Small machine builders, school workshops and labs build air-driven clamps and gates. They need a stainless double-acting air cylinder that they can order from a catalogue, pin in place, plug into an air line and, when worn, swap whole.

At the rear it swings on a 3/8 in pin between cheeks 16.5 mm apart, rounded 11 mm about the pin. At the front it moves a 9 mm thick lever, rounded 12 mm about a 1/4 in clevis pin. Buyers' own fittings must also suit it: 7/16-20 UNF on the rod, 3/4-16 UNF for panel mounting, 1/8 NPT ports. As delivered it takes 3/8 in hose.

The host's inductive switch faces along the lever pin, 30 mm from the rod's axis and, with the rod in, 24 mm behind that pin. It needs a moving flat at least 16 mm square, and reads ferrous metal at up to 4 mm, other metals at much less.

The host guides the load, so it acts along the rod only, and throttles it. The air is filtered. The cylinder works indoors and is wiped with damp cloths.

| Need | Target |
|---|---|
| Yearly volume | 1,500 |
| Stroke | 25.4 mm, +1.4/-0 |
| Push at 5.5 bar | 605 N |
| Pull at 5.5 bar | at least 500 N |
| Highest pressure | 17.2 bar |
| Load | 45 kg at 50 mm/s |
| Speed, empty | 750 mm/s |
| Pin centres, rod in | 175.5 mm, trimmed 0.5 mm either way |
| Body diameter | at most 45 mm |
| Hose connections | within 55 mm of the axis |
| Mass | at most 650 g |
| Life | 1 million double strokes |
| Rust outside | none |
| Selling price | at most 90 USD, complete |

## Design

**What the air and the load ask**

A push of 605 N at 5.5 bar needs 605 / 0.55 = 1,100 mm² of piston before friction. The 45 kg load weighs 441 N, which is 73% of that push.

The worst steady case is 17.2 bar against a blocked lever. The worst blow comes at the end of the stroke: 45 kg at 50 mm/s carries 0.056 J, and about 0.27 kg of moving parts at 750 mm/s carries 0.076 J. Both need sound stops, but neither justifies cushions at this price.

**Bore, tube joint and switch target**

| Choice | Option | Result |
|---|---|---|
| Bore | 1-1/4 in | 792 mm², 435 N: too weak |
| | **1-1/2 in** | 1,140 mm², 627 N before friction; body 39.7 mm |
| | 1-3/4 in | 853 N, but 46.0 mm outside with the same wall: too wide |
| Closing the tube | Four 5 mm tie rods | 49.7 mm over the rods: too wide |
| | Threaded tube | A 2 mm wall weighs 126 g against 49 g, and adds four threads |
| | **Rolled ends** | Nearly flush, few pieces, can't be reopened |
| Switch target | Milled in one with the fork | Needs a bar twice as wide, much of it cut away |
| | Screwed on | Only 4 mm of wall beside the rod thread to tap |
| | **Welded block** | A sawn piece of the fork's own bar |

The price aim settles the last two. Buyers swap a worn cylinder whole, so they lose little by a joint that can't be opened.

**A thin tube that seals and holds**

The wall is 0.79 mm. Hoop stress at 17.2 bar is 1.72 × 38.1 / (2 × 0.79) = 41 MPa.

Each head has a 38.16 mm spigot, 0.06 mm larger than the bore. The press fit seals, helped by anaerobic sealant. The tube's end is then rolled 0.9 mm down into a groove, and this lip holds the head. The end force of 1.72 × 1,140 = 1,960 N bears on about 105 mm² of sloping groove wall, measured square to the axis, or 19 MPa.

The press fit stretches the tube by 0.06 / 38.1, about 300 MPa of hoop stress. So I use the tube hard, as drawn.

**Stops that don't trap the piston**

The piston is 26.1 mm long, with a hub at each end that lands in a pocket in the head. The pocket floors are 52.2 mm apart, so the stroke is 26.1 mm, near the middle of its band.

A hollow hub with a closed rim could shut the air off from most of the piston. At the rear stop only about 190 mm² would be left, or 105 N at 5.5 bar, which won't start a 441 N load. Each rim is therefore cross-drilled at 2 mm, and has 1 mm of room all round in its pocket.

**Rod, bearings and seals**

The rod is 11.11 mm throughout its running length, the size of the required 7/16 in thread. It leaves 1,043 mm² for the pull, or 574 N before friction. A 5/8 in rod would leave 518 N, too close to 500 N once the seals drag.

The rod runs in a bronze bushing in the nose, and the piston's 37.95 mm middle land is the second bearing. With the rod out, their middles are still 46 mm apart. That suits a guided load, not a side load. The land is bare aluminium packed with PTFE grease, which saves a wear band.

Two U-cups on the piston each open toward their own chamber. A third, behind the bushing, seals the rod.

The piston screws onto a 5/16-24 stem and is bonded. The stem's 6.5 mm relief has a full 1 mm radius. At 17.2 bar the pull there is 1,794 N / 33.2 mm² = 54 MPa. An end blow may raise it to some 210 MPa, an estimate still to be tested.

**The lever end**

The fork has a 9.53 mm slot for the 9 mm lever. Two 4.76 mm tines carry the pin at 1,960 / (2 × 4.76 × 6.35) = 32 MPa. A jam nut and toothed washer lock the fork. The rod turns freely, so the fork lines up with any lever and the trim is stepless.

The block's outer face is 28.6 mm from the axis, 1.4 mm from the switch. It is ferritic stainless 430, which the switch reads as ferrous; it reads other metals poorly.

**Pivot, nose and hoses**

The rear tang is 15.9 mm thick. Its bronze bushing carries 1,960 / (9.53 × 15.9) = 13 MPa, but only against a blocked lever. Swinging at 5.5 bar it carries 4 MPa, and this bronze takes about 14 MPa in motion.

In panel mounting the weakest section is the nose relief, 17.0 mm outside and 14.3 mm inside: 1,960 / 67 = 29 MPa. The panel nut's preload adds to that, so its tightening torque has still to be worked out.

Straight connectors would send the hose outward and need its bend above them. Bought swivel elbows, rated for 17.2 bar, turn it along the body and stay within 48.7 mm of the axis. Turned square across the body, an elbow has its collar's rim 26.4 mm to the side and 47.9 mm up, or √(26.4² + 47.9²) = 54.7 mm from the axis. That is why the port threads start 1.5 mm deep: at 0.5 mm the rim would lie at 55.6 mm, past the limit. The hexagon keeps 0.9 mm of room above the head. Their narrowest bore is 6 mm. At 750 mm/s the air there moves at 0.75 × 1,140 / 28 = 30 m/s, so the elbows shouldn't choke it. There are no cables. The valve, flow controls and hoses are the host's.

**Materials and processes at 1,500 a year**

| Piece | Material | Process and what it asks |
|---|---|---|
| Tube | Stainless 304 | Bought drawn to bore, cut, polished; ends rolled at assembly |
| Front head | Aluminium 6061-T6 | Turned and anodised; bushing seat, seal groove and spigot in one chucking |
| Rear head | Aluminium 6061-T6 | Turned, tang milled, anodised |
| Rod | Stainless 303 | Turned, flats milled, ground centreless, polished |
| Piston | Aluminium 6061-T6 | Turned, with land, grooves, thread and pilot in one chucking; cross-drilled |
| Fork | Stainless 430 | Milled from 3/4 in square bar |
| Side block | Stainless 430 | Sawn from the same bar, bevelled |

The heads hold about 62 cm³ of metal: 167 g in aluminium, but about 500 g in stainless, which would break the mass limit. Bushings, seals, nut, washer and elbows are bought.

Blackened mild steel would cost less for fork and block, but needs oil after each damp wiping. Weld filler, lock washer and jam nut are stainless too, as a zinc nut would rust between them.

**Order of assembly and service**

1. Weld the block to the fork and pickle the seams, then cut the thread and pin holes, so that weld distortion doesn't move them.
2. Press the rod bushing into the front head from inside, and fit the rod seal behind it.
3. Pass the rod in through the nose, stem first behind a tapered cap. Its fork thread and flats never touch the seal.
4. Screw on the piston with its cups, holding the rod's flats.
5. Lead the tube over the cups and onto the front spigot. Press in the rear head, its pivot bushing already fitted, line up the ports and roll both ends.
6. Fit the elbows and test for leaks.
7. Grease the rod thread against galling, then add nut, washer and fork.

Elbows and fork can be replaced. The seals can't.

**Check against the brief**

| Target | Verdict |
|---|---|
| Volume, 1,500 | Met: about 6 a working day, which suits bar work, stock tube and one rolling fixture |
| Stroke | Met: 26.1 mm; the parts' length errors must stay within 0.7 mm |
| Push 605 N | Missed until a test shows that the seals drag less than 22 N: 627 N less seal friction |
| Pull 500 N | To be tested: 574 N less seal friction |
| 17.2 bar | To be tested: the air's own stresses are low, 54 MPa at most, but the joint has no O-ring, and its tightest fit stretches the tube to about 470 MPa, so the tube must be ordered with a higher yield strength |
| 45 kg at 50 mm/s | To be tested: 441 N leaves at least 133 N for friction, and the stops are bare metal |
| 750 mm/s | To be tested |
| Pin centres | Met: 175.5 mm; the rod thread allows 0.8 mm inward, and more outward |
| Pins, lever, threads, hose | Met: 15.9 mm tang between 16.5 mm cheeks, 12.7 mm from pin to shoulder for their 11 mm; 9.53 mm slot for the 9 mm lever, 14.3 mm from pin to floor for its 12 mm; threads and hose size as asked |
| Switch flat | Met: 18.5 × 19.05 mm, 1.4 mm away |
| Body diameter | Met: 40.1 mm over the rolling ridges |
| Hose connections | Open: 48.7 mm with the hoses along the body, 54.7 mm with an elbow turned square across it, but 55.5 mm if its thread seats a turn high; how bought elbows seat is to be checked |
| Mass | Estimated at 555 g; to be weighed |
| Life | To be tested; the bare piston land is the likeliest to wear, and would then need a wear band, which isn't in the model yet |
| Rust | Met: the outside is stainless, anodised aluminium, bronze, brass and plastic |
| Price | Not costed, which must be done before release; the rolled joint, shared bar and plain stops serve it, but the stainless bar costs more than mild steel |

**Scant push, elbows that may seat high or low**

Both points hold up the release of the model that follows.

1. The push leaves 627 - 605 = 22 N for seal friction, hardly more than the 18 N that ruled out the 5/8 in rod, so I count it as missed. The drag of the three cups has to be measured. If they drag more, a 40 mm bore gives 691 N at 41.6 mm outside, but changes every piece that fits the bore. It also lifts the elbows, so there the ports must sit another 1 mm deeper, with a flat milled under each hexagon. The model doesn't have this bore.
2. A pipe thread may seat a turn, 0.94 mm, high or low. A full turn high, an elbow turned across the body reaches 55.5 mm and misses the limit. A full turn low, its hexagon meets the head before the thread is tight. Both must be checked on bought elbows before the ports' depth is released. No depth suits both, and a flat milled in the head wouldn't help, as the hexagon's corners overhang the tube. So if elbows do vary that much, each must be gauged before it is fitted, and used only if it will seat at most 0.3 mm high or 0.8 mm low.

design.py (build123d, millimetres) builds the pieces and their assembly, and ends with product, the parts list, where each made piece names the folder of its shop programs. Its other words: bodies: what moves as one, the first standing still; joins: how the copies of a body hold; joints: a tree, each at 0 in the pose drawn; holds_by: the pair that keeps a setting, or hand, or load; flexible: thin and springy; stops: copies that meet at the end of a range; order: each copy with the way it comes from, and how far; show: about six seconds of the product at work; stands: false if it is held, hung or bolted down; mounted: what a wall, door or bench holds; set: formed after fitting; bends: pressed aside as the other moves; part_of: the larger machine; yearly: how many are made in a year; spec: the ratings, loads, sizes and flows of such a product; drives: what moves each axis; tools: tool points with their payload; tolerances: datums, sizes and fits that matter, by piece.

FILE: design.py
"""Double-acting stainless air cylinder, 1-1/2 in bore x 1 in stroke, with rear pivot, welded rod fork and two push-in elbows."""

import math

from build123d import *


INCH = 25.4
BORE = 3 / 2 * INCH
BORE_TOLERANCE = 0.02  # either way, as the tube is drawn
STROKE = 1 * INCH
OVERTRAVEL = 0.7  # the rated stroke is the least that a cylinder may have: +0.055/-0 in
TRAVEL = STROKE + OVERTRAVEL
BODY_D = 25 / 16 * INCH
BODY_L = 4 * INCH  # mounting face to rear shoulder
LEAD_IN = 0.5
EDGE_BREAK = 0.3
PRESS = 0.05  # interference of the bushings
SLIDING_RA = 0.2  # microns, on the polished faces that the U-cups slide on
DRILL_POINT = 140

# Threads: major diameter, pitch
NOSE_D, NOSE_PITCH = 3 / 4 * INCH, INCH / 16  # 3/4-16 UNF
ROD_D, ROD_PITCH = 7 / 16 * INCH, INCH / 20  # 7/16-20 UNF
STEM_D, STEM_PITCH = 5 / 16 * INCH, INCH / 24  # 5/16-24 UNF in the piston
PORT_D, PORT_PITCH, PORT_TAPER = 10.15, INCH / 27, 1 / 16  # 1/8-27 NPT (ASME B1.20.1), at its gauge plane
PORT_MINOR_D = 8.83  # pitch diameter 9.49; the taper is bored and cut with a single point in place of a tap
THREAD_DEPTH = 0.613  # of the pitch, on a Unified male thread
NOSE_ROOT_FLAT = NOSE_PITCH / 6

# Tube and its rolled joints
TUBE_X, TUBE_L = 23.5, 62.5
TUBE_WALL = (BODY_D - BORE) / 2
ROLL_DEPTH = 0.9
RIDGE_L, RIDGE_H = 1.0, 0.2  # thrown up by the roller beside each seam
ROLL_FLAT = 1.0  # floor of the heads' grooves; the wall that the lip hooks behind slopes at 45 degrees
ROLL_DRAW_IN = 0.5  # before it is rolled, each end of the tube is so much longer, and stops on the head's chamfer
MOUTH_BREAK = 0.2  # the bore's edge is only deburred, so the lip keeps its wall
SPIGOT_PRESS, SPIGOT_FIT = 0.06, "js7"  # the tube seals on the spigot, and stays tight on it at the limits of both
SPIGOT_D, SPIGOT_L = BORE + SPIGOT_PRESS, 7.5
SPIGOT_LEAD = 1.2

# Both heads
HEAD_CHAMFER, SEAM_CHAMFER = 1.3, 1.1
POCKET_D, POCKET_DEPTH = 22.0, 2.0  # the piston's hub lands here
FRONT_PORT_X, REAR_PORT_X = 15.1, 93.7
PORT_DRILL, PORT_SINK_D, PORT_SINK_L = 8.0, 11.9, 1.5  # so deep that an elbow turned across the body stays within 55 of the axis
PORT_GAUGE = PORT_SINK_L  # depth of the gauge plane: the L1 plug stands flush with the foot of the countersink
PORT_TURNS = 8  # under the gauge plane; a stud is hand-tight at 4.4
PORT_THREAD_L = PORT_GAUGE + PORT_TURNS * PORT_PITCH
PORT_DRILL_END = 4.0  # above the axis

# Front head
NOSE_L, NOSE_CHAMFER = 5 / 8 * INCH, 1.2
NOSE_RELIEF_D, NOSE_RELIEF_L = 17.0, 2.4
NOSE_BORE = 12.0
FRONT_POCKET_DEPTH = POCKET_DEPTH + OVERTRAVEL
GALLERY_D = 14.8  # air passes round the rod
ROD_BUSH_D, ROD_BUSH_L, ROD_BUSH_BORE = 9 / 16 * INCH, 5 / 8 * INCH, 11.18  # stock sleeve; pressed in, it leaves the rod 0.03 of play
GLAND_X, GLAND_L, GLAND_D = 3.2, 4.0, 11 / 16 * INCH  # groove for a 1/8 in U-cup

# Rear head
TANG_D, TANG_L, TANG_T, TANG_CHAMFER = 1 * INCH, 7 / 8 * INCH, 5 / 8 * INCH, 1.5
PIVOT_X = 1 / 2 * INCH  # from the rear shoulder
PIVOT_BUSH_D, PIVOT_BORE = 1 / 2 * INCH, 9.58  # stock sleeve; pressed in, it takes a 3/8 in pivot pin
PASSAGE_D, PASSAGE_L = 12.0, 20.5
REAR_HEAD_L = BODY_L - TUBE_X - TUBE_L

# Piston and U-cups
PISTON_L = TUBE_L - 2 * (SPIGOT_L - POCKET_DEPTH) - STROKE
PISTON_X = TUBE_X + SPIGOT_L - POCKET_DEPTH + STROKE + PISTON_L / 2  # its middle, retracted
LAND_D, LAND_L = 37.95, 3.5
FLANGE_D, FLANGE_L = 37.0, 1.6
CUP_GROOVE_D, CUP_GROOVE_L = 9 / 8 * INCH, 5.4  # groove for a 3/16 in U-cup
HUB_D, HUB_BORE, HUB_DEPTH = 20.0, 15.0, 4.2
PILOT_D, PILOT_L = 11.15, 3.0  # centres the piston on the ground rod, with room for adhesive
RELIEF_HOLE_D, RELIEF_HOLE_IN = 2.0, 2.3  # from the hub's face
PISTON_CUP_H, ROD_CUP_H = 3 / 16 * INCH, 1 / 8 * INCH
LIP_FLARE = 0.07  # each free lip stands out by this share of the section

# Rod
ROD_TIP_X = -13 / 8 * INCH
ROD_L = PISTON_X - PISTON_L / 2 + HUB_DEPTH + PILOT_L - ROD_TIP_X  # tip to shoulder
ROD_THREAD_L, ROD_CHAMFER = 21.6, 1.0
FLATS_AF, FLATS_L, FLATS_FROM = 3 / 8 * INCH, 1 / 4 * INCH, 20.5
STEM_CORE_D, STEM_RELIEF_L = 6.5, 2.0  # a full-radius relief, for the blows at the ends of the stroke
STEM_CHAMFER = (STEM_D - STEM_CORE_D) / 2
STEM_L = PISTON_L - 2 * HUB_DEPTH - PILOT_L + STEM_CHAMFER

# Jam nut and internal-tooth lock washer, both 7/16 in
NUT_X, NUT_AF, NUT_T = -20.5, 11 / 16 * INCH, 1 / 4 * INCH
WASHER_D, WASHER_BORE, WASHER_T = 20.0, 11.5, 1.0
WASHER_TEETH, WASHER_ROOT_D, WASHER_GAP = 10, 15.0, 1.5  # the twisted teeth are drawn flat, as tightened

# Fork, side block and weld
FORK_X = NUT_X - NUT_T - WASHER_T
FORK_W, FORK_L, FORK_BASE_L = 3 / 4 * INCH, 42.5, 3 / 4 * INCH
FORK_SLOT = 3 / 8 * INCH
FORK_DRILL, FORK_THREAD_L = 9.9, 16.5
FORK_PIN_D, FORK_PIN_X = 1 / 4 * INCH, 21 / 16 * INCH  # takes a 1/4 in clevis pin
BLOCK_L = 18.5  # along the rod; cut from the fork's square bar
WELD_BEVEL = 1.5
BEAD_W, BEAD_H, BEAD_RIPPLES = 4.4, 0.9, 10

# Push-in elbow, 1/8 NPT to 3/8 in hose; heights from the underside of the hexagon
STUD_AF, STUD_HEX_H = 17.0, 4.0
STUD_THREAD_L, STUD_TURNS = 8.0, 6  # a taper thread with sealant on it, made up wrench-tight
STUD_DEPTH = PORT_GAUGE + STUD_TURNS * PORT_PITCH
ELBOW_Z = BODY_D / 2 - STUD_DEPTH + STUD_THREAD_L  # above the cylinder's axis; the hexagon stands 0.9 clear of the head
STUD_BORE = 6.0
SWIVEL_D, SWIVEL_L, SWIVEL_PLAY = 12.0, 8.5, 0.1
BARBS_FROM, BARB_L, BARB_H = (1.5, 3.2), 1.5, 0.4
ORING_BORE, ORING_CORD, ORING_GROOVE_L, ORING_Z = 9.5, 1.5, 2.0, 10.2
BARREL_D, BARREL_TOP, BARREL_CONE = 16.6, 15.5, 1.5
HOSE_Z, NECK_D = 19.0, 13.5
# Lengths along the socket, from the port's axis
SOCKET_D, SOCKET_FROM, SOCKET_CONE, SOCKET_END = 17.9, 7.5, 1.5, 22.8
HOSE_D, HOSE_BORE, HOSE_STOP = 3 / 8 * INCH, 9.7, 5.5
HOSE_SEAL_D, HOSE_SEAL_FROM, HOSE_SEAL_L = 13.6, 9.5, 2.6
HOSE_SEAL_PLAY = 0.3  # lets the air in between its lips
BACK_RING_FROM, BACK_RING_WEB = HOSE_SEAL_FROM + HOSE_SEAL_PLAY + HOSE_SEAL_L, 0.8
GUIDE_D, GUIDE_BORE, GUIDE_LIP_L = 14.6, 12.8, 1.5
GUIDE_BARB_X = 19.0  # it takes the air's thrust on hose and seal
GRIPPER_FROM, GRIPPER_T, GRIPPER_RAKE, GRIPPER_BITE = 15.3, 0.2, 1.3, 0.2
GRIPPER_TEETH, GRIPPER_GAP = 8, 0.6
COLLAR_D, COLLAR_T, COLLAR_END = 16.4, 1.6, 26.4
COLLAR_NECK_D = 13.0
COLLAR_SLEEVE_D, COLLAR_TRAVEL = 11.8, 1.2

BODY_ROLL, ROD_ROLL, NUT_ROLL, FORK_ROLL = 29, 65, 12, 22
FRONT_SWIVEL, REAR_SWIVEL = 168, -2
FRONT_STUD_TURN, REAR_STUD_TURN = -3, 29

BASE = (Align.CENTER, Align.CENTER, Align.MIN)


def section(outline, plane=Plane.XY):
    """Half section of a round piece, from (place along the axis, diameter) pairs."""
    with BuildSketch(plane, mode=Mode.PRIVATE) as half:
        with BuildLine():
            Polyline([(x, d / 2) for x, d in outline], close=True)
        make_face()
    return half.sketch


def mirrored(outline, about=0.0):
    return [(2 * about - x, d) for x, d in reversed(outline)]


def spigot_outline(shoulder, way):
    """From a head's outside over the rolling groove to its inner face."""
    steps = [
        (-SEAM_CHAMFER, BODY_D),
        (0, BODY_D - 2 * SEAM_CHAMFER),
        (0, BORE - 2 * ROLL_DEPTH),
        (ROLL_FLAT, BORE - 2 * ROLL_DEPTH),
        (ROLL_FLAT + ROLL_DEPTH, SPIGOT_D),
        (SPIGOT_L - SPIGOT_LEAD, SPIGOT_D),
        (SPIGOT_L, SPIGOT_D - 2 * LEAD_IN),
    ]
    return [(shoulder + way * x, d) for x, d in steps]


def pocket_outline(face, way, bore, depth=POCKET_DEPTH):
    """From a head's inner face over the hub's pocket into its central bore."""
    steps = [
        (0, POCKET_D + 2 * LEAD_IN),
        (LEAD_IN, POCKET_D),
        (depth, POCKET_D),
        (depth, bore + 2 * LEAD_IN),
        (depth + LEAD_IN, bore),
    ]
    return [(face - way * x, d) for x, d in steps]


def port_major(depth):
    """Major diameter of the taper thread, so far under the head's outside."""
    return PORT_D - (depth - PORT_GAUGE) * PORT_TAPER


def port_stations(turns):
    """Depths at which the taper's diameter is stated: the gauge plane, and every second turn under it."""
    return [PORT_GAUGE + turn * PORT_PITCH for turn in range(0, turns + 1, 2)]


def port_section(x):
    """A countersunk port with a taper thread, which opens into a head's central bore."""
    top = BODY_D / 2
    outline = [
        (top, 0),
        (top, PORT_SINK_D),
        (top - PORT_SINK_L, port_major(PORT_SINK_L)),
        (top - PORT_THREAD_L, port_major(PORT_THREAD_L)),
        (top - PORT_THREAD_L, PORT_DRILL),
        (PORT_DRILL_END, PORT_DRILL),
        (PORT_DRILL_END, 0),
    ]
    return section(outline, Plane((x, 0, 0), x_dir=(0, 0, 1), z_dir=(1, 0, 0)))


def point_length(d):
    return d / 2 / math.tan(math.radians(DRILL_POINT / 2))


def hexagon_blank(across, height, bore):
    """The turned outline that chamfers a hexagon's corners at 30 degrees."""
    over = 1.2 * across
    chamfer = (over - across) / 2 * math.tan(math.radians(30))
    end = [(0, bore), (0, 0.98 * across), (chamfer, over)]
    return end + mirrored(end, height / 2)


def make_tube():
    """Pressed onto both spigots; then each end is rolled down, at its full wall, into the head's groove."""
    floor_d = BORE - 2 * ROLL_DEPTH
    lip_l = ROLL_FLAT - TUBE_WALL * math.tan(math.radians(45 / 2))
    ridge_x = lip_l + ROLL_DEPTH
    end = [
        (ROLL_FLAT + ROLL_DEPTH, BORE),
        (ROLL_FLAT, floor_d),
        (MOUTH_BREAK, floor_d),
        (0, floor_d + 2 * MOUTH_BREAK),
        (0, floor_d + 2 * TUBE_WALL),
        (lip_l, floor_d + 2 * TUBE_WALL),
        (ridge_x, BODY_D),
    ]
    with BuildPart() as tube:
        with BuildSketch():
            add(section(end + mirrored(end, TUBE_L / 2)))
            for x in (ridge_x, TUBE_L - ridge_x - RIDGE_L):
                with BuildLine():
                    ridge = SagittaArc((x, BODY_D / 2), (x + RIDGE_L, BODY_D / 2), RIDGE_H)
                    Line(ridge @ 1, ridge @ 0)
                make_face()
        revolve(axis=Axis.X)
    return tube.part


def nose_thread_turn():
    """One turn of the 60 degree groove of the bare mounting thread, along z."""
    root_d, height = NOSE_D - 2 * THREAD_DEPTH * NOSE_PITCH, 2 / 3 * NOSE_PITCH
    flank = [(NOSE_ROOT_FLAT / 2, root_d), (NOSE_ROOT_FLAT / 2 + height * math.tan(math.radians(30)), root_d + 2 * height)]
    with BuildPart(mode=Mode.PRIVATE) as turn:
        path = Edge.make_helix(NOSE_PITCH, NOSE_PITCH, NOSE_D / 2)
        sweep(section(flank + mirrored(flank), Plane.ZX), path, is_frenet=True)
    return turn.part


def make_front_head():
    """Origin on the mounting face."""
    outside = [
        (-NOSE_L, NOSE_D - 2 * NOSE_CHAMFER),
        (-NOSE_L + NOSE_CHAMFER, NOSE_D),
        (-NOSE_RELIEF_L, NOSE_D),
        (-NOSE_RELIEF_L, NOSE_RELIEF_D),
        (0, NOSE_RELIEF_D),
        (0, BODY_D - 2 * HEAD_CHAMFER),
        (HEAD_CHAMFER, BODY_D),
        *spigot_outline(TUBE_X, 1),
    ]
    inside = [
        *pocket_outline(TUBE_X + SPIGOT_L, 1, GALLERY_D, FRONT_POCKET_DEPTH),
        (GLAND_X + GLAND_L, GALLERY_D),
        (GLAND_X + GLAND_L, GLAND_D),
        (GLAND_X, GLAND_D),
        (GLAND_X, GALLERY_D),
        (GLAND_X - LEAD_IN, ROD_BUSH_D),
        (GLAND_X - ROD_BUSH_L, ROD_BUSH_D),
        (GLAND_X - ROD_BUSH_L, NOSE_BORE),
        (-NOSE_L + EDGE_BREAK, NOSE_BORE),
        (-NOSE_L, NOSE_BORE + 2 * EDGE_BREAK),
    ]
    groove = nose_thread_turn()
    with BuildPart() as head:
        revolve(section(outside + inside), Axis.X)
        with Locations(*[Pos(-NOSE_L + (n - 0.5) * NOSE_PITCH, 0, 0) * Rot(Y=90) for n in range(round(NOSE_L / NOSE_PITCH))]):
            add(groove, mode=Mode.SUBTRACT)
        revolve(port_section(FRONT_PORT_X), Axis((FRONT_PORT_X, 0, 0), (0, 0, 1)), mode=Mode.SUBTRACT)
    return head.part


def make_rear_head():
    """Origin on the rear shoulder."""
    face = -REAR_HEAD_L - SPIGOT_L
    port_x = REAR_PORT_X - BODY_L
    outline = [
        (TANG_L, 0),
        (TANG_L, TANG_D - 2 * TANG_CHAMFER),
        (TANG_L - TANG_CHAMFER, TANG_D),
        (0, TANG_D),
        (0, BODY_D - 2 * HEAD_CHAMFER),
        (-HEAD_CHAMFER, BODY_D),
        *spigot_outline(-REAR_HEAD_L, -1),
        *pocket_outline(face, -1, PASSAGE_D),
        (face + PASSAGE_L, PASSAGE_D),
        (face + PASSAGE_L + point_length(PASSAGE_D), 0),
    ]
    with BuildPart() as head:
        revolve(section(outline), Axis.X)
        with Locations(Rot(X=0), Rot(X=180)):
            with Locations((TANG_L / 2, 0, TANG_T / 2)):
                Box(TANG_L, TANG_D, TANG_D, align=BASE, mode=Mode.SUBTRACT)
        with Locations((PIVOT_X, 0, TANG_T / 2)):
            CounterSinkHole(PIVOT_BUSH_D / 2, PIVOT_BUSH_D / 2 + EDGE_BREAK, counter_sink_angle=90)
        revolve(port_section(port_x), Axis((port_x, 0, 0), (0, 0, 1)), mode=Mode.SUBTRACT)
    return head.part


def bushing(bore, seat_d, length):
    d = seat_d + PRESS
    end = [(EDGE_BREAK, bore), (0, bore + 2 * EDGE_BREAK), (0, d - 2 * EDGE_BREAK), (LEAD_IN, d)]
    with BuildPart() as sleeve:
        revolve(section(end + mirrored(end, length / 2)), Axis.X)
    return sleeve.part


def make_rod_bushing():
    return bushing(ROD_BUSH_BORE, ROD_BUSH_D, ROD_BUSH_L)


def make_pivot_bushing():
    return bushing(PIVOT_BORE, PIVOT_BUSH_D, TANG_T)


def make_rod():
    """Origin at the tip. The piston is screwed onto the stem, against the shoulder, and bonded."""
    stem_end, relief_r = ROD_L + STEM_L, STEM_RELIEF_L / 2
    outline = [
        (0, 0),
        (0, ROD_D - 2 * ROD_CHAMFER),
        (ROD_CHAMFER, ROD_D),
        (ROD_L - EDGE_BREAK, ROD_D),
        (ROD_L, ROD_D - 2 * EDGE_BREAK),
        (ROD_L, STEM_CORE_D + STEM_RELIEF_L),
        (ROD_L + relief_r, STEM_D),
        (stem_end - STEM_CHAMFER, STEM_D),
        (stem_end, STEM_CORE_D),
        (stem_end, 0),
    ]
    with BuildPart() as rod:
        with BuildSketch():
            add(section(outline))
            with Locations((ROD_L + relief_r, STEM_CORE_D / 2 + relief_r)):
                Circle(relief_r, mode=Mode.SUBTRACT)
        revolve(axis=Axis.X)
        with Locations(Rot(X=0), Rot(X=180)):
            with Locations((FLATS_FROM + FLATS_L / 2, 0, FLATS_AF / 2)):
                Box(FLATS_L, ROD_D, ROD_D, align=BASE, mode=Mode.SUBTRACT)
    return rod.part


def make_piston():
    """Origin in the middle. Holes across the hollow hubs let air onto the whole face at each end of the stroke."""
    end = PISTON_L / 2
    floor = end - HUB_DEPTH
    groove_end = LAND_L / 2 + CUP_GROOVE_L
    face = groove_end + FLANGE_L
    half = [
        (LAND_L / 2, LAND_D),
        (LAND_L / 2, CUP_GROOVE_D),
        (groove_end, CUP_GROOVE_D),
        (groove_end, FLANGE_D),
        (face - LEAD_IN, FLANGE_D),
        (face, FLANGE_D - 2 * LEAD_IN),
        (face, HUB_D),
        (end - EDGE_BREAK, HUB_D),
        (end, HUB_D - 2 * EDGE_BREAK),
        (end, HUB_BORE + 2 * EDGE_BREAK),
        (end - EDGE_BREAK, HUB_BORE),
        (floor, HUB_BORE),
    ]
    rod_seat = [
        (floor, STEM_D + 2 * EDGE_BREAK),
        (floor - EDGE_BREAK, STEM_D),
        (PILOT_L + EDGE_BREAK - floor, STEM_D),
        (PILOT_L - floor, STEM_D + 2 * EDGE_BREAK),
        (PILOT_L - floor, PILOT_D),
        (EDGE_BREAK - floor, PILOT_D),
        (-floor, PILOT_D + 2 * EDGE_BREAK),
    ]
    with BuildPart() as piston:
        revolve(section(half + rod_seat + mirrored(half)), Axis.X)
        with GridLocations(PISTON_L - 2 * RELIEF_HOLE_IN, 0, 2, 1):
            Hole(RELIEF_HOLE_D / 2)
    return piston.part


def u_cup(inner_d, outer_d, height):
    """Heel at x = 0, open toward +x. The lips are drawn free, a little into the faces that they press on."""
    width = outer_d - inner_d
    lip = [(0, 0.04), (0.4, 0.04), (0.9, -LIP_FLARE), (1, -LIP_FLARE), (1, 0.18), (0.45, 0.34), (0.38, 0.44)]
    inner = [(x * height, inner_d + share * width) for x, share in lip]
    outer = [(x * height, outer_d - share * width) for x, share in reversed(lip)]
    with BuildPart() as cup:
        revolve(section(inner + outer), Axis.X)
    return cup.part


def make_piston_seal():
    return u_cup(CUP_GROOVE_D, BORE, PISTON_CUP_H)


def make_rod_seal():
    return u_cup(ROD_D, GLAND_D, ROD_CUP_H)


def make_jam_nut():
    with BuildPart() as nut:
        with BuildSketch(Plane.YZ):
            RegularPolygon(NUT_AF / 2, 6, major_radius=False, rotation=30)
        extrude(amount=NUT_T)
        revolve(section(hexagon_blank(NUT_AF, NUT_T, ROD_D)), Axis.X, mode=Mode.INTERSECT)
    return nut.part


def make_lock_washer():
    with BuildPart() as washer:
        with BuildSketch(Plane.YZ):
            Circle(WASHER_D / 2)
            Circle(WASHER_BORE / 2, mode=Mode.SUBTRACT)
            with PolarLocations(WASHER_BORE / 2, WASHER_TEETH):
                Rectangle(WASHER_ROOT_D - WASHER_BORE, WASHER_GAP, mode=Mode.SUBTRACT)
        extrude(amount=WASHER_T)
    return washer.part


def make_fork():
    """Origin on the base, tines toward -x."""
    with BuildPart() as fork:
        with BuildSketch():
            Rectangle(FORK_L, FORK_W, align=(Align.MAX, Align.CENTER))
            with Locations((-FORK_BASE_L, 0)):
                Rectangle(FORK_L, FORK_SLOT, align=(Align.MAX, Align.CENTER), mode=Mode.SUBTRACT)
        extrude(amount=FORK_W / 2, both=True)
        with Locations(Plane.YZ):
            Hole(FORK_DRILL / 2, FORK_BASE_L)
            CounterSinkHole(ROD_D / 2, ROD_D / 2 + EDGE_BREAK, FORK_THREAD_L, counter_sink_angle=90)
        with Locations(Plane.XZ * Pos(-FORK_PIN_X, 0, FORK_W / 2)):
            CounterSinkHole(FORK_PIN_D / 2, FORK_PIN_D / 2 + EDGE_BREAK, counter_sink_angle=90)
    return fork.part


def make_side_block():
    """Origin in the middle of the face that lies on the fork; two edges of that face are bevelled for the weld."""
    with BuildPart() as block:
        Box(BLOCK_L, FORK_W, FORK_W, align=(Align.CENTER, Align.MAX, Align.CENTER))
        chamfer(block.edges().filter_by(Axis.X).group_by(Axis.Y)[-1], WELD_BEVEL)
    return block.part


def make_weld_bead():
    """Filler metal as laid: it fills the bevel and stands over the seam in overlapping ripples. Origin on the seam."""
    radius = (BEAD_W**2 / 4 + BEAD_H**2) / (2 * BEAD_H)
    with BuildPart() as bead:
        with Locations((0, 0, BEAD_H - radius)):
            with GridLocations((BLOCK_L - BEAD_W) / (BEAD_RIPPLES - 1), 0, BEAD_RIPPLES, 1):
                Sphere(radius, rotation=(0, 90, 0))
        split(bisect_by=Plane.XY)
        with BuildSketch(Plane.YZ):
            Polygon((0, 0), (-WELD_BEVEL, 0), (0, -WELD_BEVEL), align=None)
        extrude(amount=BLOCK_L / 2, both=True)
    return bead.part


def swivel_outline(play=0.0):
    """The stud's barbed spigot or, with play, its seat in the elbow body."""
    outline = [(STUD_HEX_H, SWIVEL_D)]
    for start in BARBS_FROM:
        barb = STUD_HEX_H + start
        outline += [(barb, SWIVEL_D), (barb, SWIVEL_D + 2 * BARB_H), (barb + BARB_L, SWIVEL_D)]
    return [(z, d + play) for z, d in [*outline, (STUD_HEX_H + SWIVEL_L + play, SWIVEL_D)]]


def guide_barb(x):
    """The barb that keeps the guide sleeve in the elbow body; its square face lies at x."""
    return [(x - BARB_L, GUIDE_D), (x, GUIDE_D + 2 * BARB_H), (x, GUIDE_D)]


def make_elbow_stud():
    """Origin under the hexagon, thread toward -z."""
    tip_d = port_major(STUD_DEPTH - LEAD_IN)
    thread = [(-STUD_THREAD_L, 0), (-STUD_THREAD_L, tip_d - 2 * LEAD_IN), (LEAD_IN - STUD_THREAD_L, tip_d), (0, port_major(STUD_DEPTH - STUD_THREAD_L))]
    groove = [(ORING_Z - ORING_GROOVE_L / 2, d) for d in (ORING_BORE, BARREL_D)]
    with BuildPart() as stud:
        with BuildSketch():
            RegularPolygon(STUD_AF / 2, 6, major_radius=False)
        extrude(amount=STUD_HEX_H)
        revolve(section(hexagon_blank(STUD_AF, STUD_HEX_H, 0), Plane.ZX), Axis.Z, mode=Mode.INTERSECT)
        revolve(section([*thread, *swivel_outline(), (STUD_HEX_H + SWIVEL_L, 0)], Plane.ZX), Axis.Z)
        revolve(section(groove + mirrored(groove, ORING_Z), Plane.ZX), Axis.Z, mode=Mode.SUBTRACT)
        Hole(STUD_BORE / 2)
    return stud.part


def make_swivel_o_ring():
    with BuildPart() as ring:
        Torus((ORING_BORE + ORING_CORD) / 2, ORING_CORD / 2)
    return ring.part


def make_elbow_body():
    """Origin where the two axes cross, socket toward +x, barrel toward -z."""
    upright = Plane.ZX.shift_origin((0, 0, -HOSE_Z))
    barrel = [(STUD_HEX_H, 0), (STUD_HEX_H, BARREL_D), (BARREL_TOP, BARREL_D), (BARREL_TOP + BARREL_CONE, NECK_D), (HOSE_Z, NECK_D), (HOSE_Z, 0)]
    socket_bore = [
        (0, 0),
        (0, STUD_BORE),
        (HOSE_STOP, STUD_BORE),
        (HOSE_STOP, HOSE_BORE),
        (HOSE_SEAL_FROM, HOSE_BORE),
        (HOSE_SEAL_FROM, HOSE_SEAL_D),
        (GRIPPER_FROM, HOSE_SEAL_D),
        (GRIPPER_FROM, GUIDE_D),
        *guide_barb(GUIDE_BARB_X),
        (SOCKET_END, GUIDE_D),
        (SOCKET_END, 0),
    ]
    with BuildPart() as body:
        with BuildSketch():
            with BuildLine():
                dome = CenterArc((0, 0), NECK_D / 2, 90, 90)
                Polyline(dome @ 0, (SOCKET_FROM, NECK_D / 2), (SOCKET_FROM + SOCKET_CONE, SOCKET_D / 2), (SOCKET_END, SOCKET_D / 2), (SOCKET_END, 0), dome @ 1)
            make_face()
        revolve(axis=Axis.X)
        fillet(body.edges().sort_by(Axis.X)[-1], LEAD_IN)
        revolve(section(barrel, upright), Axis.Z)
        revolve(section(socket_bore), Axis.X, mode=Mode.SUBTRACT)
        seat = swivel_outline(SWIVEL_PLAY)
        revolve(section([(STUD_HEX_H, 0), *seat, (seat[-1][0], STUD_BORE), (HOSE_Z, STUD_BORE), (HOSE_Z, 0)], upright), Axis.Z, mode=Mode.SUBTRACT)
        Sphere(STUD_BORE / 2 + EDGE_BREAK, mode=Mode.SUBTRACT)
    return body.part


def make_hose_seal():
    """Fitted with its lips toward the hose's end, where the air comes from."""
    return u_cup(HOSE_D, HOSE_SEAL_D, HOSE_SEAL_L)


def make_back_ring():
    """It backs the hose seal's heel, stands on the gripper's rim, and leaves the teeth room to spread."""
    length = GRIPPER_FROM - BACK_RING_FROM
    outline = [(0, HOSE_BORE), (0, HOSE_SEAL_D), (length, HOSE_SEAL_D), (length, GUIDE_BORE), (BACK_RING_WEB, COLLAR_SLEEVE_D), (BACK_RING_WEB, HOSE_BORE)]
    with BuildPart() as ring:
        revolve(section(outline), Axis.X)
    return ring.part


def make_gripper_ring():
    """A flat rim with teeth that rake inward and bite the hose."""
    face = [(0, GUIDE_D), (0, GUIDE_BORE), (-GRIPPER_RAKE, HOSE_D - 2 * GRIPPER_BITE)]
    with BuildPart() as ring:
        revolve(section(face + [(x + GRIPPER_T, d) for x, d in reversed(face)]), Axis.X)
        with BuildSketch(Plane.YZ):
            with PolarLocations(0, GRIPPER_TEETH // 2, angular_range=180):
                SlotOverall(GUIDE_BORE - GRIPPER_GAP, GRIPPER_GAP)
        extrude(amount=2 * GRIPPER_RAKE, both=True, mode=Mode.SUBTRACT)
    return ring.part


def make_guide_sleeve():
    """Origin at the socket's mouth. It clamps the gripper's rim, and its lip keeps the collar in."""
    foot = GRIPPER_FROM + GRIPPER_T - SOCKET_END
    lip_d = COLLAR_SLEEVE_D + 2 * SWIVEL_PLAY
    barb = guide_barb(GUIDE_BARB_X - SOCKET_END)
    outline = [(foot, GUIDE_BORE), (foot, GUIDE_D), *barb, (0, GUIDE_D), (0, lip_d), (-GUIDE_LIP_L, lip_d), (-GUIDE_LIP_L, GUIDE_BORE)]
    with BuildPart() as guide:
        revolve(section(outline), Axis.X)
    return guide.part


def make_release_collar():
    """Origin at the socket's mouth. Pushed in, its nose spreads the gripper's teeth."""
    nose, end = GRIPPER_FROM - GRIPPER_RAKE / 2 - SOCKET_END, COLLAR_END - SOCKET_END
    outline = [
        (nose, HOSE_BORE),
        (nose, HOSE_BORE + 2 * LEAD_IN),
        (nose + BARB_L, COLLAR_SLEEVE_D),
        (-GUIDE_LIP_L - BARB_L, COLLAR_SLEEVE_D),
        (-GUIDE_LIP_L, COLLAR_SLEEVE_D + 2 * BARB_H),
        (-GUIDE_LIP_L, COLLAR_SLEEVE_D),
        (COLLAR_TRAVEL, COLLAR_SLEEVE_D),
        (COLLAR_TRAVEL, COLLAR_NECK_D),
        (end - COLLAR_T, COLLAR_NECK_D),
        (end - COLLAR_T, COLLAR_D),
        (end, COLLAR_D),
        (end, HOSE_BORE + 2 * LEAD_IN),
        (end - LEAD_IN, HOSE_BORE),
    ]
    with BuildPart() as collar:
        revolve(section(outline), Axis.X)
        fillet(collar.edges().filter_by(GeomType.CIRCLE).group_by(SortBy.RADIUS)[-1], EDGE_BREAK)
    return collar.part


# Frames: x along the cylinder from the mounting face; in BODY, z points out through the ports
CENTRE = Pos(0, 0, BODY_D / 2 + RIDGE_H)
BODY = CENTRE * Rot(X=BODY_ROLL)
ROD = CENTRE * Rot(X=ROD_ROLL)
FORK = CENTRE * Rot(X=FORK_ROLL) * Pos(FORK_X, 0, 0)
BLOCK = FORK * Pos(-BLOCK_L / 2, -FORK_W / 2, 0)
PORTS = [BODY * Pos(x, 0, ELBOW_Z) for x in (FRONT_PORT_X, REAR_PORT_X)]
STUDS = [port * Rot(Z=turn) for port, turn in zip(PORTS, (FRONT_STUD_TURN, REAR_STUD_TURN))]
SOCKETS = [port * Pos(0, 0, HOSE_Z) * Rot(Z=turn) for port, turn in zip(PORTS, (FRONT_SWIVEL, REAR_SWIVEL))]

if __name__ == "__main__":
    assembly = Compound(children=[
        BODY * Pos(TUBE_X, 0, 0) * make_tube(),  # Tube-1
        BODY * make_front_head(),  # Front head-1
        BODY * Pos(BODY_L, 0, 0) * make_rear_head(),  # Rear head-1
        BODY * Pos(GLAND_X - ROD_BUSH_L, 0, 0) * make_rod_bushing(),  # Rod bushing-1
        BODY * Pos(GLAND_X, 0, 0) * make_rod_seal(),  # Rod seal-1
        BODY * Pos(BODY_L + PIVOT_X, 0, TANG_T / 2) * Rot(Y=90) * make_pivot_bushing(),  # Pivot bushing-1
        ROD * Pos(ROD_TIP_X, 0, 0) * make_rod(),  # Rod-1
        ROD * Pos(PISTON_X, 0, 0) * make_piston(),  # Piston-1
        *[ROD * Pos(PISTON_X, 0, 0) * Rot(Z=turn) * Pos(LAND_L / 2, 0, 0) * make_piston_seal() for turn in (180, 0)],  # Piston seal
        CENTRE * Rot(X=NUT_ROLL) * Pos(NUT_X - NUT_T, 0, 0) * make_jam_nut(),  # Jam nut-1
        FORK * make_lock_washer(),  # Lock washer-1
        FORK * make_fork(),  # Fork-1
        BLOCK * make_side_block(),  # Side block-1
        *[BLOCK * Rot(Y=turn) * Pos(0, 0, FORK_W / 2) * make_weld_bead() for turn in (0, 180)],  # Weld bead
        *[stud * make_elbow_stud() for stud in STUDS],  # Elbow stud
        *[stud * Pos(0, 0, ORING_Z) * make_swivel_o_ring() for stud in STUDS],  # Swivel O-ring
        *[socket * make_elbow_body() for socket in SOCKETS],  # Elbow body
        *[socket * Pos(BACK_RING_FROM, 0, 0) * Rot(Z=180) * make_hose_seal() for socket in SOCKETS],  # Hose seal
        *[socket * Pos(BACK_RING_FROM, 0, 0) * make_back_ring() for socket in SOCKETS],  # Back ring
        *[socket * Pos(GRIPPER_FROM, 0, 0) * make_gripper_ring() for socket in SOCKETS],  # Gripper ring
        *[socket * Pos(SOCKET_END, 0, 0) * make_guide_sleeve() for socket in SOCKETS],  # Guide sleeve
        *[socket * Pos(SOCKET_END, 0, 0) * make_release_collar() for socket in SOCKETS],  # Release collar
    ])


def point(frame, x=0.0, y=0.0, z=0.0):
    return list((frame * Pos(x, y, z)).position)


def way(frame, x=0.0, y=0.0, z=0.0):
    return list((frame * Pos(x, y, z)).position - frame.position)


def pipe_thread(male, x, top, turns):
    """The taper thread's full turns, two at a time; top is the height of the head's outside."""
    depths = port_stations(turns)
    return [{"male": male, "d": port_major(end), "pitch": PORT_PITCH, "from": [x, 0, top - start], "to": [x, 0, top - end]} for start, end in zip(depths, depths[1:])]


def port_thread(x):
    return pipe_thread(False, x, BODY_D / 2, PORT_TURNS)


ELBOW = "push-in swivel elbow 3/8 in hose x 1/8 NPT, 17.2 bar (250 psig), NBR seals"
ELBOW_PARTS = ["Elbow stud", "Swivel O-ring", "Elbow body", "Hose seal", "Back ring", "Gripper ring", "Guide sleeve", "Release collar"]
ENDS = [("front", 1, SOCKETS[0]), ("rear", 2, SOCKETS[1])]
FORWARD, REARWARD, PORT_WAY = [-1, 0, 0], [1, 0, 0], way(BODY, z=1)
WORKING_BAR, MOST_BAR = 5.5, 17.2  # 80 and 250 psig
THRUST, MOST_THRUST = 605, 1890

product = {
    "name": "Stainless air cylinder, 1-1/2 in bore x 1 in stroke, with rod fork and elbows",
    "yearly": 1500,
    "pieces": {
        "Tube": {"folder": "tube", "material": "stainless steel 304", "finish": "stainless steel", "set": True},
        "Front head": {"folder": "front_head", "material": "aluminium 6061-T6", "finish": "anodised aluminium", "threads": [
            {"male": True, "d": NOSE_D, "pitch": NOSE_PITCH, "from": [-NOSE_L, 0, 0], "to": [-NOSE_RELIEF_L, 0, 0]},
            *port_thread(FRONT_PORT_X)]},
        "Rear head": {"folder": "rear_head", "material": "aluminium 6061-T6", "finish": "anodised aluminium", "threads": port_thread(REAR_PORT_X - BODY_L)},
        "Rod bushing": {"bought": "oil-filled sintered bronze bushing SAE 841, 7/16 x 9/16 x 5/8 in", "material": "sintered bronze", "finish": "bronze"},
        "Pivot bushing": {"bought": "oil-filled sintered bronze bushing SAE 841, 3/8 x 1/2 x 5/8 in", "material": "sintered bronze", "finish": "bronze"},
        "Rod": {"folder": "rod", "material": "stainless steel 303", "finish": "stainless steel", "threads": [
            {"male": True, "d": ROD_D, "pitch": ROD_PITCH, "from": [0, 0, 0], "to": [ROD_THREAD_L, 0, 0]},
            {"male": True, "d": STEM_D, "pitch": STEM_PITCH, "from": [ROD_L + STEM_L, 0, 0], "to": [ROD_L + STEM_RELIEF_L, 0, 0]}]},
        "Piston": {"folder": "piston", "material": "aluminium 6061-T6", "finish": "aluminium", "threads": [
            {"male": False, "d": STEM_D, "pitch": STEM_PITCH, "from": [HUB_DEPTH + PILOT_L - PISTON_L / 2, 0, 0], "to": [PISTON_L / 2 - HUB_DEPTH, 0, 0]}]},
        "Fork": {"folder": "fork", "material": "stainless steel 430", "finish": "stainless steel", "threads": [
            {"male": False, "d": ROD_D, "pitch": ROD_PITCH, "from": [0, 0, 0], "to": [-FORK_BASE_L, 0, 0]}]},
        "Side block": {"folder": "side_block", "material": "stainless steel 430", "finish": "stainless steel"},  # ferritic, for the host's inductive switch
        "Weld bead": {"bought": "TIG filler ER309L", "material": "stainless steel 309L", "finish": "stainless steel"},
        "Piston seal": {"bought": "U-cup seal NBR 1-1/8 x 1-1/2 x 3/16 in", "material": "rubber NBR", "finish": "black rubber"},
        "Rod seal": {"bought": "U-cup seal NBR 7/16 x 11/16 x 1/8 in", "material": "rubber NBR", "finish": "black rubber"},
        "Jam nut": {"bought": "hex jam nut 7/16-20 UNF, stainless 18-8", "material": "stainless steel 304", "finish": "stainless steel", "threads": [
            {"male": False, "d": ROD_D, "pitch": ROD_PITCH, "from": [0, 0, 0], "to": [NUT_T, 0, 0]}]},
        "Lock washer": {"bought": "internal-tooth lock washer 7/16 in, stainless 18-8", "material": "stainless steel 304", "finish": "stainless steel"},
        "Elbow stud": {"bought": ELBOW, "material": "brass C360", "finish": "brass", "threads": pipe_thread(True, 0, STUD_DEPTH - STUD_THREAD_L, STUD_TURNS)},
        "Swivel O-ring": {"bought": ELBOW, "material": "rubber NBR", "finish": "black rubber"},
        "Elbow body": {"bought": ELBOW, "material": "PBT-GF30", "finish": "white plastic"},
        "Hose seal": {"bought": ELBOW, "material": "rubber NBR", "finish": "black rubber"},
        "Back ring": {"bought": ELBOW, "material": "acetal (POM)", "finish": "white plastic"},
        "Gripper ring": {"bought": ELBOW, "material": "stainless spring steel 301", "finish": "stainless steel", "flexible": True},
        "Guide sleeve": {"bought": ELBOW, "material": "stainless steel 304", "finish": "stainless steel"},
        "Release collar": {"bought": ELBOW, "material": "acetal (POM)", "finish": "#e8561c plastic"},
    },
    "bodies": {
        "barrel": ["Tube-1", "Front head-1", "Rear head-1"],
        "rod": ["Rod-1", "Piston-1", "Piston seal-1", "Piston seal-2", "Jam nut-1", "Lock washer-1", "Fork-1", "Side block-1", "Weld bead-1", "Weld bead-2"],
        **{f"{end} elbow": [f"Elbow body-{n}", f"Hose seal-{n}", f"Back ring-{n}", f"Gripper ring-{n}", f"Guide sleeve-{n}"] for end, n, _ in ENDS},
        **{f"{end} collar": [f"Release collar-{n}"] for end, n, _ in ENDS},
    },
    "joins": [
        *[["Tube-1", head, how] for head in ("Front head-1", "Rear head-1") for how in ("press", "crimp")],  # the press fit seals, the rolled lip holds
        ["Rod bushing-1", "Front head-1", "press"],
        ["Pivot bushing-1", "Rear head-1", "press"],
        *[[f"Guide sleeve-{n}", f"Elbow body-{n}", "press"] for _, n, _ in ENDS],  # comes fitted in the bought elbow, its barb sunk into the body
        ["Rod-1", "Piston-1", "glue"],  # anaerobic adhesive locks and seals thread and pilot; the stem's end isn't orbit-formed
        ["Side block-1", "Fork-1", "weld"],  # TIG, a bevel seam on each side
        *[[f"Weld bead-{n}", piece, "weld"] for n in (1, 2) for piece in ("Fork-1", "Side block-1")],
    ],
    # Rear pivot and fork pin are two more free hinges. Their pins and ranges are the host machine's, so only their bores are here
    "joints": [
        # The air drives the slide. The rod is free to turn, and the friction of its seals keeps the angle.
        {"name": "stroke", "type": "turn-slide", "on": "barrel", "moves": "rod", "at": point(CENTRE, GLAND_X - ROD_BUSH_L / 2), "axis": FORWARD,
         "range": [0, TRAVEL], "holds_by": ["Rod seal-1", "Rod-1"]},
        *[{"name": f"{end} swivel", "type": "hinge", "on": "barrel", "moves": f"{end} elbow", "at": point(socket, z=ORING_Z - HOSE_Z), "axis": PORT_WAY,
           "holds_by": [f"Swivel O-ring-{n}", f"Elbow body-{n}"]} for end, n, socket in ENDS],
        *[{"name": f"{end} release", "type": "slide", "on": f"{end} elbow", "moves": f"{end} collar", "at": point(socket, SOCKET_END), "axis": way(socket, -1),
           "range": [0, COLLAR_TRAVEL]} for end, n, socket in ENDS],
    ],
    "stops": [
        {"joint": "stroke.slide", "at": 0, "between": ["Piston-1", "Rear head-1"]},
        {"joint": "stroke.slide", "at": TRAVEL, "between": ["Piston-1", "Front head-1"]},
        *[{"joint": f"{end} release", "at": at, "between": [f"Release collar-{n}", f"Guide sleeve-{n}"]} for end, n, _ in ENDS for at in (0, COLLAR_TRAVEL)],
    ],
    "bends": [[f"Gripper ring-{n}", f"Release collar-{n}"] for _, n, _ in ENDS],
    # Air at the rear elbow extends the rod, air at the front elbow retracts it. There are no electrics; valve and hoses are the host's.
    # Speed is without load
    "drives": [{"joint": "stroke.slide", "by": ["Tube-1", "Piston-1"], "rated": THRUST, "peak": MOST_THRUST, "speed": 750}],
    # The payload is guided by the host and acts along the rod only; it is throttled to 50 mm/s, as the stops are bare metal
    "tools": [{"on": "Fork-1", "at": point(FORK, -FORK_PIN_X), "payload_kg": 45}],
    # U-cups are stretched or folded into their grooves. Cups, rod and bore get a film of PTFE grease, and the piston's land is packed with it
    "order": [
        {"group": "fork", "steps": [
            {"put": ["Fork-1"]},
            {"put": ["Side block-1"], "from": way(FORK, y=-1), "travel": 20},
            {"put": ["Weld bead-1"], "from": way(FORK, z=1), "travel": 10},
            {"put": ["Weld bead-2"], "from": way(FORK, z=-1), "travel": 10}]},
        {"group": "piston", "steps": [
            {"put": ["Piston-1"]},
            {"put": ["Piston seal-1"], "from": FORWARD, "travel": 20},
            {"put": ["Piston seal-2"], "from": REARWARD, "travel": 20}]},
        {"group": "rear head", "steps": [
            {"put": ["Rear head-1"]},
            {"put": ["Pivot bushing-1"], "from": PORT_WAY, "travel": 30}]},
        {"put": ["Front head-1"]},
        {"put": ["Rod bushing-1"], "from": REARWARD, "travel": 50},
        {"put": ["Rod seal-1"], "from": REARWARD, "travel": 35},
        # The rod goes in stem first, behind a tapered cap of its own diameter: it enters the seal at the heel, and its thread and flats stay outside.
        {"put": ["Rod-1"], "from": FORWARD, "travel": 100},
        {"put": ["@piston"], "from": REARWARD, "travel": 30},  # screwed on while a wrench holds the rod's flats
        # A split, tapered sleeve closes the U-cups' lips and leads them into the tube. Both spigots are pressed in wet with anaerobic sealant
        {"put": ["Tube-1"], "from": REARWARD, "travel": 65},
        {"put": ["@rear head"], "from": REARWARD, "travel": 20},  # a fixture lines up the ports, then both tube ends are rolled
        *[{"put": [f"{part}-{n}" for part in ELBOW_PARTS], "from": PORT_WAY, "travel": 20} for _, n, _ in ENDS],
        {"put": ["Jam nut-1"], "from": FORWARD, "travel": 30},  # the rod's thread is greased first, against galling
        {"put": ["Lock washer-1"], "from": FORWARD, "travel": 25},
        {"put": ["@fork"], "from": FORWARD, "travel": 25},
    ],
    "show": [
        {"move": {"stroke.slide": TRAVEL}, "seconds": 0.8},
        {"move": {"stroke.slide": 0}, "seconds": 0.8},
        {"move": {"stroke.turn": 110, "front swivel": -70, "rear swivel": 70}, "seconds": 1.4},
        {"move": {"stroke.slide": TRAVEL}, "seconds": 0.8},
        {"move": {"stroke.slide": 0}, "seconds": 0.8},
        {"move": {"stroke.turn": 0, "front swivel": 0, "rear swivel": 0}, "seconds": 1.4},
        {"move": {"front release": COLLAR_TRAVEL, "rear release": COLLAR_TRAVEL}, "seconds": 0.3},
        {"move": {"front release": 0, "rear release": 0}, "seconds": 0.3},
    ],
    "tolerances": {
        "Tube": {"features": [{"at": [TUBE_L / 2, 0, BORE / 2], "size": [-BORE_TOLERANCE, BORE_TOLERANCE], "ra": SLIDING_RA}]},
        "Front head": {"features": [{"at": [TUBE_X + SPIGOT_L / 2, 0, SPIGOT_D / 2], "size": SPIGOT_FIT}]},
        "Rear head": {"features": [{"at": [-REAR_HEAD_L - SPIGOT_L / 2, 0, SPIGOT_D / 2], "size": SPIGOT_FIT}]},
        "Rod": {"features": [{"at": [ROD_L / 2, 0, ROD_D / 2], "size": "h6", "ra": SLIDING_RA}]},
    },
    "part_of": "air-driven clamp or gate",
    "stands": False,
    "mounted": ["Pivot bushing-1"],  # it swings on the host's pin here, and the fork's pin carries the other end
    "spec": {
        "grams": 555,
        "size": [194, None, None],
        "mates": [["Front head-1", "3/4-16"], ["Rod-1", "7/16-20"], ["Front head-1", "1/8 NPT"], ["Rear head-1", "1/8 NPT"]],
        "work": [{"drive": "stroke.slide", "by": "fluid", "out": "stroke.slide", "travel": STROKE, "newtons": 0.75 * THRUST, "rated": THRUST}],
        "loads": [{"in": "Tube-1", "bar": MOST_BAR}, {"joint": "stroke.slide", "newtons": MOST_THRUST}],
        "flows": [
            {"of": "air", "bar": WORKING_BAR, "in": point(SOCKETS[1], HOSE_STOP), "out": point(BODY, PISTON_X), "open": {"stroke.slide": TRAVEL}, "bore": 4},
            {"of": "air", "bar": WORKING_BAR, "in": point(SOCKETS[0], HOSE_STOP), "out": point(BODY, PISTON_X - TRAVEL, z=BORE / 3), "open": {"stroke.slide": 0}},
        ],
    },
}
